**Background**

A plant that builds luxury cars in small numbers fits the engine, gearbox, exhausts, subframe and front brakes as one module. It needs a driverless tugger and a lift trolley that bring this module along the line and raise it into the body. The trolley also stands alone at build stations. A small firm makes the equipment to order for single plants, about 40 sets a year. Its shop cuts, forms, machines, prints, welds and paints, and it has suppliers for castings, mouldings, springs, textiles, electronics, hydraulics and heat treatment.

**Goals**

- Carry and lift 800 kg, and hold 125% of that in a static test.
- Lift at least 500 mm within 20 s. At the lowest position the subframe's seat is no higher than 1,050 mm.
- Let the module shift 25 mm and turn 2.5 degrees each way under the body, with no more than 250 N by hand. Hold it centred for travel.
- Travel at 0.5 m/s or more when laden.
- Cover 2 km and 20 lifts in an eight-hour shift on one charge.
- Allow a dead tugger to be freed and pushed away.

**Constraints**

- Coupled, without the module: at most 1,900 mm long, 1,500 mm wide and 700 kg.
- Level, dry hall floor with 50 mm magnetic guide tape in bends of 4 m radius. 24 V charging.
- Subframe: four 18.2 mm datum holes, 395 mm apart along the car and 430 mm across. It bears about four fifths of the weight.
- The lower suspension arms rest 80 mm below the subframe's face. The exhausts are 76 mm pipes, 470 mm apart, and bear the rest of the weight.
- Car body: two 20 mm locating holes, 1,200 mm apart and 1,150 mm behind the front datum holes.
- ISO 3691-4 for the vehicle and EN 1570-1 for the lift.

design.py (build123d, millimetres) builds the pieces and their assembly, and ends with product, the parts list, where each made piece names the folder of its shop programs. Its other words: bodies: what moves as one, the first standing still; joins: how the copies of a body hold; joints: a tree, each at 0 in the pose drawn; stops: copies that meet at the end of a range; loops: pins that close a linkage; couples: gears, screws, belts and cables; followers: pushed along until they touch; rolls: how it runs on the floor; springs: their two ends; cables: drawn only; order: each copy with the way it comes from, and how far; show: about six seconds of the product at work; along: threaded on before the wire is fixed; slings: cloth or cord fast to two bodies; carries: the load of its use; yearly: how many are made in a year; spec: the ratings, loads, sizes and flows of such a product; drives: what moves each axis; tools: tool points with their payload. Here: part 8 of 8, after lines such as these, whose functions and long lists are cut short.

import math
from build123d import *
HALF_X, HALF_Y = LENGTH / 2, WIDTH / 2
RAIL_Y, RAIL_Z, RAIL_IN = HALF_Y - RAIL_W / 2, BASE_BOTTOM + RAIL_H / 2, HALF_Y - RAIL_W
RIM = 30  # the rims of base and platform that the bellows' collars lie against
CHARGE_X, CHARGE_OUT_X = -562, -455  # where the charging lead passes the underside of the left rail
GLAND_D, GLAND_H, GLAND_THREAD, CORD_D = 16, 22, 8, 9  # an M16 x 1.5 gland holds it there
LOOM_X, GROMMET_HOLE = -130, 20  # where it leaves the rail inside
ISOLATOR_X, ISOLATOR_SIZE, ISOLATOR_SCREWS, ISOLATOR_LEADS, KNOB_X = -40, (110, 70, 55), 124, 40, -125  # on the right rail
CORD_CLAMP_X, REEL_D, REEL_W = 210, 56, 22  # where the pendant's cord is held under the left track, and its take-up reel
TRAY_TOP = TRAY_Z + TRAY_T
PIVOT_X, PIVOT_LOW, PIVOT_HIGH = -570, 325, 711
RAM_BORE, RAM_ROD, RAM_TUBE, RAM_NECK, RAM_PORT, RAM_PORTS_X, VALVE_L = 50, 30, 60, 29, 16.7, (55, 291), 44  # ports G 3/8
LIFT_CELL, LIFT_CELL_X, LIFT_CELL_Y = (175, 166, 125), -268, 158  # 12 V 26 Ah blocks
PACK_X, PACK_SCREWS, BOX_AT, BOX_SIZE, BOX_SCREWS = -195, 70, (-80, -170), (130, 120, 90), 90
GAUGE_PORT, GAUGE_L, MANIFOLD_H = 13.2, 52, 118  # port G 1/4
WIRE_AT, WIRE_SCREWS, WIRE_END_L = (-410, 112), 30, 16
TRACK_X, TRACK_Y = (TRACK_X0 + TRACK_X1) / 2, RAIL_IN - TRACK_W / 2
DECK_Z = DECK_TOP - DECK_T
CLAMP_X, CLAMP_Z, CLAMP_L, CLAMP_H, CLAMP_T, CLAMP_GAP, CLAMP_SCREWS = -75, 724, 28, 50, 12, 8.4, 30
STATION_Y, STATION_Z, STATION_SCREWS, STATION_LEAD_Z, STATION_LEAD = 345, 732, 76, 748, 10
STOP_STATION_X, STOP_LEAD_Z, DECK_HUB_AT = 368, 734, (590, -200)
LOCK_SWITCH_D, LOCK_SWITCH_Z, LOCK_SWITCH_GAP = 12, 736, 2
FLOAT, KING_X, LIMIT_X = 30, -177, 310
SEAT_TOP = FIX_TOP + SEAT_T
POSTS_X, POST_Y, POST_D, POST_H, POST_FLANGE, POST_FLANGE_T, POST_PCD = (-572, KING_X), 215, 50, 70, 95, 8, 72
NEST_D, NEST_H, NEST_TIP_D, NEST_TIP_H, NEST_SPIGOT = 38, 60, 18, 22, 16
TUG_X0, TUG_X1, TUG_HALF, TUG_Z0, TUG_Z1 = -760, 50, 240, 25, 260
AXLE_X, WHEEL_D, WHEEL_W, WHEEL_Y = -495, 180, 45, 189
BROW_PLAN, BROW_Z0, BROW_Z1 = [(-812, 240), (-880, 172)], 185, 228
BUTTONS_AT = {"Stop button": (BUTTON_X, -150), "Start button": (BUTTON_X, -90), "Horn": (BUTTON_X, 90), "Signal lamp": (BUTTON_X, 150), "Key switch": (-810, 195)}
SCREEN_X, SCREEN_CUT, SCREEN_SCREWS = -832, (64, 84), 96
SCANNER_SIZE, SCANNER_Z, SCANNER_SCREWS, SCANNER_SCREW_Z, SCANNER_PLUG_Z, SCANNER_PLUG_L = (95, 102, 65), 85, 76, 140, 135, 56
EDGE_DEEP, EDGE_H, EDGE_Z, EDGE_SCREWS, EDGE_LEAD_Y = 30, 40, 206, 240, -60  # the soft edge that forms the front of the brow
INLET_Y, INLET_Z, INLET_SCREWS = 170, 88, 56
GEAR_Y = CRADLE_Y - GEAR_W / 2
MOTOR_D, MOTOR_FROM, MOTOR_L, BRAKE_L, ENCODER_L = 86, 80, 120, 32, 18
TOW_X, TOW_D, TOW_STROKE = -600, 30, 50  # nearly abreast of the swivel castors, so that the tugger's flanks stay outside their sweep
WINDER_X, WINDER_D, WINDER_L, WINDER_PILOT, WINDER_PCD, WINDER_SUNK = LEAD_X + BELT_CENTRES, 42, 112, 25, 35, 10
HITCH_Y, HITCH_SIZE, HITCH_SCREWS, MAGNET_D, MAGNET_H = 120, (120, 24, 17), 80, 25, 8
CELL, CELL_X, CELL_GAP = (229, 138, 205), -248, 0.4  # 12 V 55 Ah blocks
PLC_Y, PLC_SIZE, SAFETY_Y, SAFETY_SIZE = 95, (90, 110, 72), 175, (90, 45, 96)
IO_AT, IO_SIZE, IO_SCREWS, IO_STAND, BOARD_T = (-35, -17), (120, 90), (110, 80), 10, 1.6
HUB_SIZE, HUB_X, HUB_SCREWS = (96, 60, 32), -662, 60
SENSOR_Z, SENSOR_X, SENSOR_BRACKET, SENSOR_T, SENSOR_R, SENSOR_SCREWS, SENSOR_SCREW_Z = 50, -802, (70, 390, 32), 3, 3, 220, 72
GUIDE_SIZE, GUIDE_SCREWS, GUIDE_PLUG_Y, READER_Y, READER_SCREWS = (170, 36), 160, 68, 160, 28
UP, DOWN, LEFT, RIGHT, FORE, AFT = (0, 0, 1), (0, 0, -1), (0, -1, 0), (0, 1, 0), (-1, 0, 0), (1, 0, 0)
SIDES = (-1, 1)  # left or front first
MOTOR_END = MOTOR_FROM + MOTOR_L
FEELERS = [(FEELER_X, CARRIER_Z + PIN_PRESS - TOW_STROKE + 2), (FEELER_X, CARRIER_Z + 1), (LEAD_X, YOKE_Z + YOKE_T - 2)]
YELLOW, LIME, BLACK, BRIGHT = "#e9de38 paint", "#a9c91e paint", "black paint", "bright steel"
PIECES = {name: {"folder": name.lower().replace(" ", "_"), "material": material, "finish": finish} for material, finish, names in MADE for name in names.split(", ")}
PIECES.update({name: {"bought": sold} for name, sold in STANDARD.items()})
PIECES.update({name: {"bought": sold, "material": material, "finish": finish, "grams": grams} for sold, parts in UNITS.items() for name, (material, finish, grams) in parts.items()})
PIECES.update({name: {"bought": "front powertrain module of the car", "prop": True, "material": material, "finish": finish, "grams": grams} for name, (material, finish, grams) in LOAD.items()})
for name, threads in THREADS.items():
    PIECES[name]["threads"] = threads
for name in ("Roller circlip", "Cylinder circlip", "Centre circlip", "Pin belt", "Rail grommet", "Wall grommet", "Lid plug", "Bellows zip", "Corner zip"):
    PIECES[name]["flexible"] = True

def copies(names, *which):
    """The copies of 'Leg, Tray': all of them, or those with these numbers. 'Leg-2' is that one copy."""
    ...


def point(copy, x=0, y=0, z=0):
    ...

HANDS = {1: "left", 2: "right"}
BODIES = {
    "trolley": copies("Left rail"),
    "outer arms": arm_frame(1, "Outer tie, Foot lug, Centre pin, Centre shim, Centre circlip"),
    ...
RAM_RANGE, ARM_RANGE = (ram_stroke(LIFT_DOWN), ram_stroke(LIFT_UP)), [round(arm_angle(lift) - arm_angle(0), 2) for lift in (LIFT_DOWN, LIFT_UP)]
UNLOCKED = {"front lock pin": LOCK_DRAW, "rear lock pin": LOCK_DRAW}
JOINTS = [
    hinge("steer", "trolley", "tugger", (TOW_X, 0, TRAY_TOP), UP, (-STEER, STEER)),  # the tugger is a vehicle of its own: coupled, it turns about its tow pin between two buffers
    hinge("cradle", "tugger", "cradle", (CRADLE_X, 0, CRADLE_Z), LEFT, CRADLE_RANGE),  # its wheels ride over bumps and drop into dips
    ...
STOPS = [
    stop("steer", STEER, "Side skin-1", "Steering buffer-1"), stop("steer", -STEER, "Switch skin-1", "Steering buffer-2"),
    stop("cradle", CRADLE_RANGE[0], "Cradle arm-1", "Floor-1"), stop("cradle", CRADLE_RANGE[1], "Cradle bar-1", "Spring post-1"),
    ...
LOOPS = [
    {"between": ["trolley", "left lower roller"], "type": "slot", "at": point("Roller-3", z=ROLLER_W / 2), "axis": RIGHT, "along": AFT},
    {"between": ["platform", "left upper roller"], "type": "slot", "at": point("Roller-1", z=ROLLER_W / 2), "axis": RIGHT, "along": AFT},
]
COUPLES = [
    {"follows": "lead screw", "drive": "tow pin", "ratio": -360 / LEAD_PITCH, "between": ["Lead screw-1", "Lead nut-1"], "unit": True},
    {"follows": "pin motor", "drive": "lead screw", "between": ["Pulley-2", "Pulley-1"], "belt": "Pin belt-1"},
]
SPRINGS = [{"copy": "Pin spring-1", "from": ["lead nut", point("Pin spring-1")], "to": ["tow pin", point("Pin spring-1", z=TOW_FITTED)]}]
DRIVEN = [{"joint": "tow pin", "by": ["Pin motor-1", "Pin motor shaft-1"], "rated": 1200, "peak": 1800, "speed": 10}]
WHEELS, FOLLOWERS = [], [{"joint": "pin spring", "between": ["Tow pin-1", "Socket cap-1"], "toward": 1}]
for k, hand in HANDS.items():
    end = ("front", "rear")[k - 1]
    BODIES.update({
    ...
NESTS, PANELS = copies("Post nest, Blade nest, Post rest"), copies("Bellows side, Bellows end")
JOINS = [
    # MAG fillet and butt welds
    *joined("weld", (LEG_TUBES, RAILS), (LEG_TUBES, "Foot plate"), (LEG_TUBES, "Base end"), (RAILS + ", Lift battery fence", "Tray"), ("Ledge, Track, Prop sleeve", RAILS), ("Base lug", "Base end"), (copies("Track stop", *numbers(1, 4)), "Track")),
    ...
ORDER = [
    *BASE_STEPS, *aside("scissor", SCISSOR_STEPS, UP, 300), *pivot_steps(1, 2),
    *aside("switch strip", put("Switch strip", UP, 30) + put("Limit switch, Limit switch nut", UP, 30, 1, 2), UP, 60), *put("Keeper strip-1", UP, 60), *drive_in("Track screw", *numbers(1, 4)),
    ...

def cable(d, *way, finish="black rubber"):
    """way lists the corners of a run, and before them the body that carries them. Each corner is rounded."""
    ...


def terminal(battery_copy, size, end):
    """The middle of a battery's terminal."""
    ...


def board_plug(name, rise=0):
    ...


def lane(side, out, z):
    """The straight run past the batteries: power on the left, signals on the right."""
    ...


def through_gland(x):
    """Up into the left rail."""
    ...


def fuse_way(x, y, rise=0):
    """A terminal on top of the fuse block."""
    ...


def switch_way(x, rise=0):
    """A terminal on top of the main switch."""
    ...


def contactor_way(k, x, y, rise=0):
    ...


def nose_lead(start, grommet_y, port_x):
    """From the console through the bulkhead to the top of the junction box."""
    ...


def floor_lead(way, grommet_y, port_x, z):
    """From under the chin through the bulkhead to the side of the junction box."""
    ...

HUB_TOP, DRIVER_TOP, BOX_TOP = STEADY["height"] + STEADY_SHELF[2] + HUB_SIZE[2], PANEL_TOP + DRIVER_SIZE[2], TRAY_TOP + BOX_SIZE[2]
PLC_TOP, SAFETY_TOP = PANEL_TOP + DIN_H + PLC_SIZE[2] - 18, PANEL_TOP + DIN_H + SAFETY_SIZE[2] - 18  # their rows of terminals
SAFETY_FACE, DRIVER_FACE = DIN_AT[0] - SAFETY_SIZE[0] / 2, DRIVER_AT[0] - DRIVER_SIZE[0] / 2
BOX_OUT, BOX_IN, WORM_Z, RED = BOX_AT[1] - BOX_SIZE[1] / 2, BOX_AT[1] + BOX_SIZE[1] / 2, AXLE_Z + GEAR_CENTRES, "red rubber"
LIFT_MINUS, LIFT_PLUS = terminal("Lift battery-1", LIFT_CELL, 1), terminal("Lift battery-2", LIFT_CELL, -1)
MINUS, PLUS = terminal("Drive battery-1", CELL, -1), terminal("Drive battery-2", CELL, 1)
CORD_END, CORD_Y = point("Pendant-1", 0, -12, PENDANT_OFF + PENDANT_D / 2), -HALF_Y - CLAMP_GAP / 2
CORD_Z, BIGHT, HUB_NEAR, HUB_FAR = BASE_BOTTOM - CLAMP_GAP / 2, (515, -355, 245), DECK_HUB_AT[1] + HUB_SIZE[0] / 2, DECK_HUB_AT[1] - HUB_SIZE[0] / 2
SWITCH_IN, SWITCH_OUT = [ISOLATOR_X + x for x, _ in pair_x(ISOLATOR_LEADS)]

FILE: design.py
# Tugger, 24 V from two 12 V 55 Ah blocks through the main switch, which cuts off all that follows, and the fuse block:
#   drive rail, 36 A rated and 72 A for seconds, 10 mm2: 60 A fuse > two contactors in series > motor driver > battery minus
#   driver channels A and B > the wheel motors (18 A rated, limited to 36 A, 2 x 4 mm2); the driver stops below 21 V
#   control rail, 5 A, 1.5 mm2: 7.5 A fuse > key switch > interface board > PLC and safety controller > junction box; its return goes to the minus stud, and on to the driver's minus
#   interface board: one switch for each brake (0.7 A), which needs the safety controller's release contact; an H-bridge > the pin motor (3 A peak)
#   stop button, scanner, bumper strip and start button > junction box > safety trunk > safety controller, each on inputs of its own, as are the link radio and the charging socket's pilot contact
#   both encoders > safety controller, which watches speed and direction; its terminals loop their pulses on to the driver, beside its quick-stop output
#   safety controller > safety trunk > scanner: two pairs of safe outputs choose the field: as wide as the load to tow, the tugger's own to run light, and a narrow one to dock
#     the PLC only asks for a field: the narrow one is granted up to 0.1 m/s, the tugger's own only with the pin down, and a speed above the field's stops the vehicle
#   a stop: the driver brakes at 0.4 m/s2, which the tyres pass (0.41 m from full speed, in a field of 0.7 m); at rest, or at once if the speed leaves that ramp, both contactors and the brakes drop
#     each contactor has a safe output of its own, and its mirror contact is read back before every start
#     stop buttons and bumper latch until the start button resets them; a cleared field restarts after 2 s and the horn
#   guide board (the tape's place at 0 to 5 V, "tape seen" at 24 V), marker readers, lamp, horn and screen > junction box > signal trunk > PLC; PLC > driver by serial link
#   pin switches > safety controller > PLC: carrier down, carrier raised, yoke up; the last two together mean that the pin presses in its socket
#     to dock, the tugger halts at a marker with the pin between the power pack's screws and the funnel, and raises it until the carrier leaves the yoke's switch
#   hitch sensor (0 to 10 V) > PLC, which stops the wheels 1 degree short of a buffer; the tape is laid with bends of 4 m radius or more, which take 16.5 degrees
#   charging socket > 25 A fuse and minus stud, 2.5 mm2; a plug in it opens the pilot contact
# Trolley, 24 V from two 12 V 26 Ah blocks through the main switch and the fuses in the isolator box:
#   pump rail, 50 A, 10 mm2: 60 A fuse > control box > pump motor > battery minus
#   control rail, 2 A: 3 A fuse > control box > lowering valve or seat valve (0.8 A), pressure sensor, limit switches, height encoder, pendant (up, down, stop) and link radio
#   two enabling buttons, the right side's stop button and both lock pins' switches > junction box under the deck > trunk > control box
#   charging plug, 8 A > control box > 7.5 A fuse, on the battery's side of the main switch; its parking holder bridges two pilot cores of the same lead
# The two link radios are paired from coupling to uncoupling; the tugger's safety controller does without the link only while the pin is down:
#   every stop button of either vehicle, or a lost link, stops both: wheels, pump and lowering valve
#   towing is released only while the pin presses in its socket, the lift is at its travelling height or under, both lock pins are home and both pilot circuits are closed; the lift runs only while the wheels are braked
CABLES = [
    # The pendant's cord is fast in both clamps. The 1.3 m between them reach at full lift; lower down, the reel draws the slack in under the rail
    cable(CORD_D, "platform", CORD_END, (CORD_END[0], CORD_END[1] - 14, CORD_END[2] - 62), (240, -505, 425), (115, -490, 500), (35, -475, 690), (-15, CORD_Y, CLAMP_Z), (CLAMP_X - 13, CORD_Y, CLAMP_Z), (CLAMP_X - 58, CORD_Y, CLAMP_Z),
          "trolley", (-55, -480, 505), (130, -502, 380), (330, -505, 268), (435, -478, 222), (BIGHT[0], -440, 236), (BIGHT[0], -310, 252), (CORD_CLAMP_X + 130, -310, CORD_Z), (CORD_CLAMP_X + 60, -TRACK_Y, CORD_Z),
          (90, -TRACK_Y, CORD_Z), (20, -310, CORD_Z), (-60, -310, CORD_Z), (-110, -310, PIVOT_LOW), (-110, BOX_OUT, PIVOT_LOW)),
    cable(1, "trolley", point("Cord reel-1", -REEL_D / 2, 0, REEL_W / 2), BIGHT, finish=BRIGHT),
    # The charging lead hangs under the rail in two turns
    cable(7, "trolley", point("Charging plug-1", z=24), (CHARGE_X, -RAIL_Y, 212), (CHARGE_OUT_X - 14, -RAIL_Y - 12, 212), (CHARGE_OUT_X - 14, -RAIL_Y - 12, 274), (CHARGE_X + 20, -RAIL_Y + 12, 274), (CHARGE_X + 20, -RAIL_Y + 12, 228),
          *through_gland(CHARGE_OUT_X), (CHARGE_OUT_X, -RAIL_Y, PIVOT_LOW), (LOOM_X, -RAIL_Y - 12, PIVOT_LOW), (LOOM_X, -RAIL_IN - 8, PIVOT_LOW), (LOOM_X, BOX_OUT, PIVOT_LOW)),
    cable(7, "trolley", *[terminal(f"Lift battery-{k}", LIFT_CELL, e) + (0, 0, rise) for k, e, rise in ((1, -1, 5), (1, -1, 36), (2, 1, 36), (2, 1, 5))]),
    cable(7, "trolley", LIFT_PLUS + (8, 0, 0), (-140, LIFT_PLUS.Y, LIFT_PLUS.Z), (-140, 115, 350), (-140, 215, 335), (SWITCH_IN, 270, PIVOT_LOW), (SWITCH_IN, HALF_Y - 6, PIVOT_LOW), finish=RED),
    cable(7, "trolley", (SWITCH_OUT - 3, HALF_Y - 6, PIVOT_LOW), (SWITCH_OUT - 3, 260, PIVOT_LOW), (-55, 200, 303), (-55, BOX_IN, 303), finish=RED),
    cable(5, "trolley", (SWITCH_OUT + 3.5, HALF_Y - 6, PIVOT_LOW), (SWITCH_OUT + 3.5, 250, PIVOT_LOW), (-40, 195, 303), (-40, BOX_IN, 303)),
    cable(7, "trolley", LIFT_MINUS + (8, 0, 0), (-145, LIFT_MINUS.Y, LIFT_MINUS.Z), (-145, 0, 412), (PACK_X + 120, 0, 412)),
    cable(7, "trolley", (PACK_X + 150, -135, BOX_TOP), (PACK_X + 150, -135, 415), (PACK_X + 150, -20, 415), finish=RED),
    cable(4, "trolley", (PACK_X + 128, -20, 412), (PACK_X + 128, -125, 412), (PACK_X + 128, -125, BOX_TOP)),
    cable(5, "trolley", (PACK_X + 16, -63, TRAY_TOP + 90), (-125, -63, 360), (-125, BOX_IN, 360)),
    cable(5, "trolley", (PACK_X + 16, -63, TRAY_TOP + 48), (-125, -63, 340), (-125, BOX_IN, 340)),
    cable(5, "trolley", point("Pressure sensor-1", z=GAUGE_L), point("Pressure sensor-1", z=GAUGE_L + 22), (-162, 0, 488), (-162, -130, 440), (-162, -130, 365), (BOX_AT[0] - BOX_SIZE[0] / 2, -130, 365)),
    cable(5, "trolley", (WIRE_AT[0], WIRE_AT[1] - 25, 335), (WIRE_AT[0], 63, 335), (-100, 63, 335), (-100, 30, 302), (-100, BOX_IN, 302)),
    cable(5, "trolley", point("Link radio-2", z=-36), point("Link radio-2", z=-62), (-78, 110, 350), (-78, 60, 303), (-78, BOX_IN, 303)),
    cable(5, "trolley", (PACK_X + 28, 46, 310), (KNOB_X, 46, 310), (KNOB_X, 250, 310), (KNOB_X, 310, PIVOT_LOW), point("Lowering knob-1", z=-GLAND_THREAD)),  # push-pull cable
    cable(1, "trolley", point("Height encoder-1", z=68), "platform", (*WIRE_AT, DECK_Z - WIRE_END_L), finish=BRIGHT),
    cable(4, "trolley", point("Limit switch-1", z=36), point("Limit switch-1", z=54), (30, -365, 395), (-30, -360, 345), (-30, -290, 305), (-30, BOX_OUT, 305)),
    cable(4, "trolley", point("Limit switch-2", z=36), point("Limit switch-2", z=54), (420, -370, 367), (60, -368, 367), (25, -362, 380), (-42, -362, 340), (-42, -290, 305), (-42, BOX_OUT, 305)),
    *[cable(4, "platform", (HALF_X, s * STATION_Y, STATION_LEAD_Z), (612, s * STATION_Y, STATION_LEAD_Z), (612, port, STATION_LEAD_Z)) for s, port in zip(SIDES, (HUB_FAR, HUB_NEAR))],
    cable(4, "platform", (STOP_STATION_X, HALF_Y, STOP_LEAD_Z), (STOP_STATION_X, HALF_Y - RIM - 2, STOP_LEAD_Z), (STOP_STATION_X, 405, STOP_LEAD_Z), (575, 405, STOP_LEAD_Z), (575, 330, STOP_LEAD_Z), (575, 280, 755), (575, HUB_NEAR, 755)),
    cable(4, "platform", point("Limit switch-3", z=36), (-620, 0, LOCK_SWITCH_Z), (-620, -120, 755), (-360, -120, 755), (-320, -120, 720), (-30, -120, 720), (10, -120, 755), (470, -120, 755), (520, -175, 755), (DECK_HUB_AT[0] - HUB_SIZE[1] / 2, -175, 755)),
    cable(4, "platform", point("Limit switch-4", z=36), (594, 0, LOCK_SWITCH_Z), (594, -100, 745), (594, HUB_NEAR, 745)),
    cable(6, "platform", (570, HUB_FAR, 758), (570, -353, 762), (0, -353, 762), (-50, -353, 720), (-400, -353, 720), (-535, -353, 705),
          "inner arms", *[point("Scissor arm-3", *p) for p in ((-492, -25, 0), (-420, -25, 48), (-350, 0, 44), (-60, 0, 44), (20, 0, 95))],
          "outer arms", *[point("Scissor arm-1", *p) for p in ((20, 0, 95), (-60, 0, 44), (-480, 0, 44), (-480, 76, 44), (-560, 76, 44))],
          "trolley", (-600, -245, 300), (-440, -245, 300), (-400, -270, 300), (-170, -270, 300), (-170, -215, 302), (BOX_AT[0] - BOX_SIZE[0] / 2, -215, 302)),
    # Hoses DN6, 225 bar, 600 long; the arch takes up the cylinders' swing
    *[cable(12, "trolley", point("Power pack-1", 0, 30 * s, 132), (PACK_X, 30 * s, 590), (-335, 30 * s, 590), (-395, 30 * s, 490), f"{hand} barrel", point(f"Hose burst valve-{k}", z=115), point(f"Hose burst valve-{k}", z=VALVE_L))
      for (k, hand), s in zip(HANDS.items(), SIDES)],

    cable(8, "tugger", terminal("Drive battery-1", CELL, 1) + (0, 8, 0), terminal("Drive battery-2", CELL, -1) + (0, -8, 0)),
    cable(8, "tugger", PLUS + (0, 8, 0), (PLUS.X, 150, PLUS.Z), (*switch_way(18)[:2], PLUS.Z), switch_way(18), finish=RED),
    cable(8, "tugger", switch_way(-18), switch_way(-18, 32), fuse_way(12, 0, 122), fuse_way(12, 0), finish=RED),
    cable(8, "tugger", fuse_way(-22, 0), fuse_way(-22, 0, 90), (-378, 150, 150), (-378, -150, 150), contactor_way(1, -15, 0, 50), contactor_way(1, -15, 0), finish=RED),
    cable(8, "tugger", contactor_way(1, 15, 0), contactor_way(1, 15, 0, 35), contactor_way(2, -15, 0, 35), contactor_way(2, -15, 0), finish=RED),
    cable(8, "tugger", contactor_way(2, 15, 0), contactor_way(2, 15, 0, 55), (-130, -170, 155), (DRIVER_FACE, -170, 155), finish=RED),
    cable(8, "tugger", MINUS + (8, 0, 0), (-55, MINUS.Y, MINUS.Z), (-55, MINUS.Y, DRIVER_TOP)),
    cable(7, "tugger", point("Charging socket-1", z=-12), (-128, INLET_Y, INLET_Z), (-160, 155, INLET_Z + 4), (-255, 155, 105), fuse_way(25, -9, 45), fuse_way(25, -9)),
    cable(4, "tugger", point("Charging socket-1", 6, 8, -12), (-140, INLET_Y + 6, INLET_Z + 8), (-140, SAFETY_Y + 12, 160), (SAFETY_FACE, SAFETY_Y + 12, 160)),
    cable(6, "tugger", fuse_way(2, -9), fuse_way(2, -9, 70), (-270, 152, 130), (-200, 152, 148), (-120, 152, 148), (-120, -98, 148), (DRIVER_FACE, -98, 148)),
    cable(5, "tugger", point("Key switch-1", 0, -11, -16), point("Key switch-1", 0, -26, -16), (TUG_X0 - 30, 145, 217), (TUG_X0 - 30, 66, 212), (TUG_X0 + 40, 66, 212), (-660, 60, 197), (-440, 60, 197),
          (-410, 100, 165), (-385, 172, 165), fuse_way(-12, -9, 105), fuse_way(-12, -9), finish=RED),
    cable(5, "tugger", fuse_way(-5, -9), fuse_way(-5, -9, 98), (-280, 152, 158), (-110, 152, 158), (-110, 25, 158), (-122, -41, 178), board_plug("supply", 30), board_plug("supply"), finish=RED),
    cable(8, "cradle", (AXLE_X - MOTOR_END + 55, -GEAR_Y, 192), (-590, -GEAR_Y, 192), "tugger", (-480, -160, 208), *lane(-1, 22, 208), (-70, -160, 208), (-70, -160, DRIVER_TOP)),
    cable(8, "cradle", (AXLE_X - MOTOR_END + 55, GEAR_Y, 192), (-590, GEAR_Y, 192), "tugger", (-480, GEAR_Y, 220), (-395, GEAR_Y, 220), (-395, -160, 220), (-45, -160, 220), (-45, -160, DRIVER_TOP)),
    cable(4, "cradle", (AXLE_X - MOTOR_END - 16, -GEAR_Y, WORM_Z + 38), (AXLE_X - MOTOR_END - 16, -GEAR_Y, 212), "tugger", (-640, -150, 212), (-540, -150, 198), *lane(-1, 11, 198), (-112, -110, 198), (-112, -9, 198), board_plug("left brake", 53), board_plug("left brake")),
    cable(4, "cradle", (AXLE_X - MOTOR_END - 16, GEAR_Y, WORM_Z + 38), (AXLE_X - MOTOR_END - 16, GEAR_Y, 212), "tugger", (-640, 150, 212), (-540, 150, 198), *lane(1, 11, 198), (-112, 110, 198), (-112, 7, 198), board_plug("right brake", 53), board_plug("right brake")),
    cable(4, "cradle", (AXLE_X - MOTOR_END - BRAKE_L - 9, -GEAR_Y, WORM_Z + 21), (AXLE_X - MOTOR_END - BRAKE_L - 9, -GEAR_Y, 222), "tugger", (-680, -172, 222), (-480, -172, 196), *lane(-1, 34, 196), (-125, -120, 170), (-125, SAFETY_Y, 170), (SAFETY_FACE, SAFETY_Y, 170)),
    cable(4, "cradle", (AXLE_X - MOTOR_END - BRAKE_L - 9, GEAR_Y, WORM_Z + 21), (AXLE_X - MOTOR_END - BRAKE_L - 9, GEAR_Y, 222), "tugger", (-680, 160, 222), (-480, 160, 190), *lane(1, 30, 190), (SAFETY_FACE, CELL[1] + 30, 190)),
    cable(6, "tugger", (-60, SAFETY_Y + 12, SAFETY_TOP), (-60, SAFETY_Y + 12, 250), (-72, -95, 235), (-72, -95, DRIVER_TOP)),
    cable(5, "tugger", point("Pin motor-1", 0, 1.5 - WINDER_D / 2, -100), point("Pin motor-1", 0, -50, -100), (WINDER_X, -50, 186), (-430, -60, 186), *lane(-1, 11, 186), (-104, -115, 186), board_plug("pin motor", 40), board_plug("pin motor")),
    *[cable(3, "tugger", point(f"Pin switch-{k}", z=26), point(f"Pin switch-{k}", z=36), (x + 10 * (k - 2), 66, 176 + 4 * k), (-415, 66, 176 + 4 * k), *lane(1, 20, 176 + 4 * k), (SAFETY_FACE, CELL[1] + 20, 176 + 4 * k))
      for k, (x, _) in enumerate(FEELERS, 1)],
    cable(8, "tugger", (HUB_X + 18, 38, HUB_TOP), (HUB_X + 18, 38, 210), (-560, 70, 210), (-470, 155, 208), *lane(1, 20, 210), (-100, 130, 225), (-65, 120, 228), (-65, 120, PLC_TOP)),
    cable(6, "tugger", (HUB_X + 6, 40, HUB_TOP), (HUB_X + 6, 40, 222), (-600, 90, 222), (-520, 170, 200), *lane(1, 30, 200), (SAFETY_FACE, CELL[1] + 30, 200)),
    *[cable(4, "tugger", (10, SAFETY_Y + 6 * k, SAFETY_TOP), (10, SAFETY_Y + 6 * k, 242), (26 + 6 * k, SAFETY_Y - 24, 242), (26 + 6 * k, -215, 210 - 10 * k), contactor_way(k, 0, -18, 90 - 10 * k), contactor_way(k, 0, -18)) for k in (1, 2)],
    cable(4, "tugger", (2, SAFETY_Y, SAFETY_TOP), (2, SAFETY_Y, 248), (15, -33, 248), board_plug("release")),
    cable(4, "tugger", (-70, SAFETY_Y, SAFETY_TOP), (-70, SAFETY_Y, 239), (-70, 95, 239), (-70, 95, PLC_TOP)),
    cable(6, "tugger", (5, 60, PLC_TOP), (5, 60, 222), board_plug("PLC", 77), board_plug("PLC")),
    cable(4, "tugger", (-65, 55, PLC_TOP), (-65, 55, 222), (-38, -110, 222), (-38, -110, DRIVER_TOP)),
    cable(4, "tugger", point("Hitch sensor-1", HITCH_SIZE[0] / 2, 0, 6), point("Hitch sensor-1", HITCH_SIZE[0] / 2 + 20, 0, 6), (-385, 178, 228), (-125, 178, 228), (-92, 142, 230), (-65, 142, 230), (-65, 142, PLC_TOP)),
    cable(6, "tugger", point("Link radio-1", z=-36), point("Link radio-1", z=-60), (-95, 22, 212), (-95, SAFETY_Y + 12, 214), (SAFETY_FACE, SAFETY_Y + 12, 214)),
    cable(5, "tugger", (TUG_X0 + SCANNER_PLUG_L, 0, SCANNER_PLUG_Z), (HUB_X - HUB_SIZE[1] / 2, 0, SCANNER_PLUG_Z)),
    cable(5, "tugger", (SCREEN_X + SCREEN_CUT[0] / 2 - 0.5, 0, 206), (HUB_X, 0, 206), (HUB_X, 0, HUB_TOP)),
    *[nose_lead((x + 11, y, 200), math.copysign(66 + out, y), HUB_X + port) for (x, y), out, port in zip(BUTTONS_AT.values(), (4, -4, -4, 4), (-5, -22, -22, -5))],
    *[floor_lead([point(f"Marker reader-{k}"), point(f"Marker reader-{k}", z=50)], 74 * s, HUB_X + 10, 140) for k, s in zip(HANDS, SIDES)],
    floor_lead([point("Guide board-1", GUIDE_PLUG_Y, 0, BOARD_T), (SENSOR_X, GUIDE_PLUG_Y, 100)], 66, HUB_X - 10, 130),
    cable(4, "tugger", (BROW_PLAN[1][0], EDGE_LEAD_Y, EDGE_Z), (-845, EDGE_LEAD_Y, EDGE_Z), (-805, EDGE_LEAD_Y, 196), (TUG_X0 - 15, -66, 200), (TUG_X0 + 35, -66, 200), (HUB_X - 20, -10, 180), (HUB_X - 20, -10, HUB_TOP)),
]

product = {
    "name": "Underride tugger AGV with scissor-lift marriage trolley",
    "yearly": 40,
    "pieces": PIECES,
    "bodies": BODIES,
    "joins": JOINS,
    "joints": JOINTS,
    "stops": STOPS,
    "loops": LOOPS,
    "couples": COUPLES,
    "followers": FOLLOWERS,
    "springs": SPRINGS,
    "slings": [[panel, "trolley", "platform"] for panel in PANELS + copies("Corner zip")],
    "rolls": {"along": FORE, "wheels": WHEELS, "driven_by": "left wheel"},  # both wheels drive, and their difference steers
    "drives": DRIVEN,
    "tools": [{"on": "Fixture cross tube-1", "at": [KING_X, 0, SEAT_TOP + POST_H + NEST_H], "payload_kg": 800}],
    "carries": [{"on": NESTS, "newtons": 6400}, {"on": copies("Stand saddle"), "newtons": 1450}],  # 800 kg, most of it on the subframe
    "cables": CABLES,
    "order": ORDER,
    "show": [
        {"move": {"left wheel": 150, "right wheel": 200, "steer": 12}, "seconds": 0.8},
        {"move": {"left wheel": 360, "right wheel": 360, "steer": 0}, "seconds": 0.8},
        {"move": UNLOCKED, "seconds": 0.4},
        {"move": {"left lift cylinder": RAM_RANGE[1]}, "seconds": 1.8},
        {"move": {"float y": 25, "float yaw": 2.5, "left locator": -60, "right locator": -60}, "seconds": 0.6},
        {"move": {"float x": 0, "float y": 0, "float yaw": 0, "left locator": 0, "right locator": 0}, "seconds": 0.4},
        {"move": {"left lift cylinder": RAM_RANGE[0]}, "seconds": 1.6},
        {"move": {"tow pin": -TOW_STROKE, **dict.fromkeys(UNLOCKED, 0)}, "seconds": 0.5},
    ],
    "spec": {"grams": 540000, "volts": 24},
}
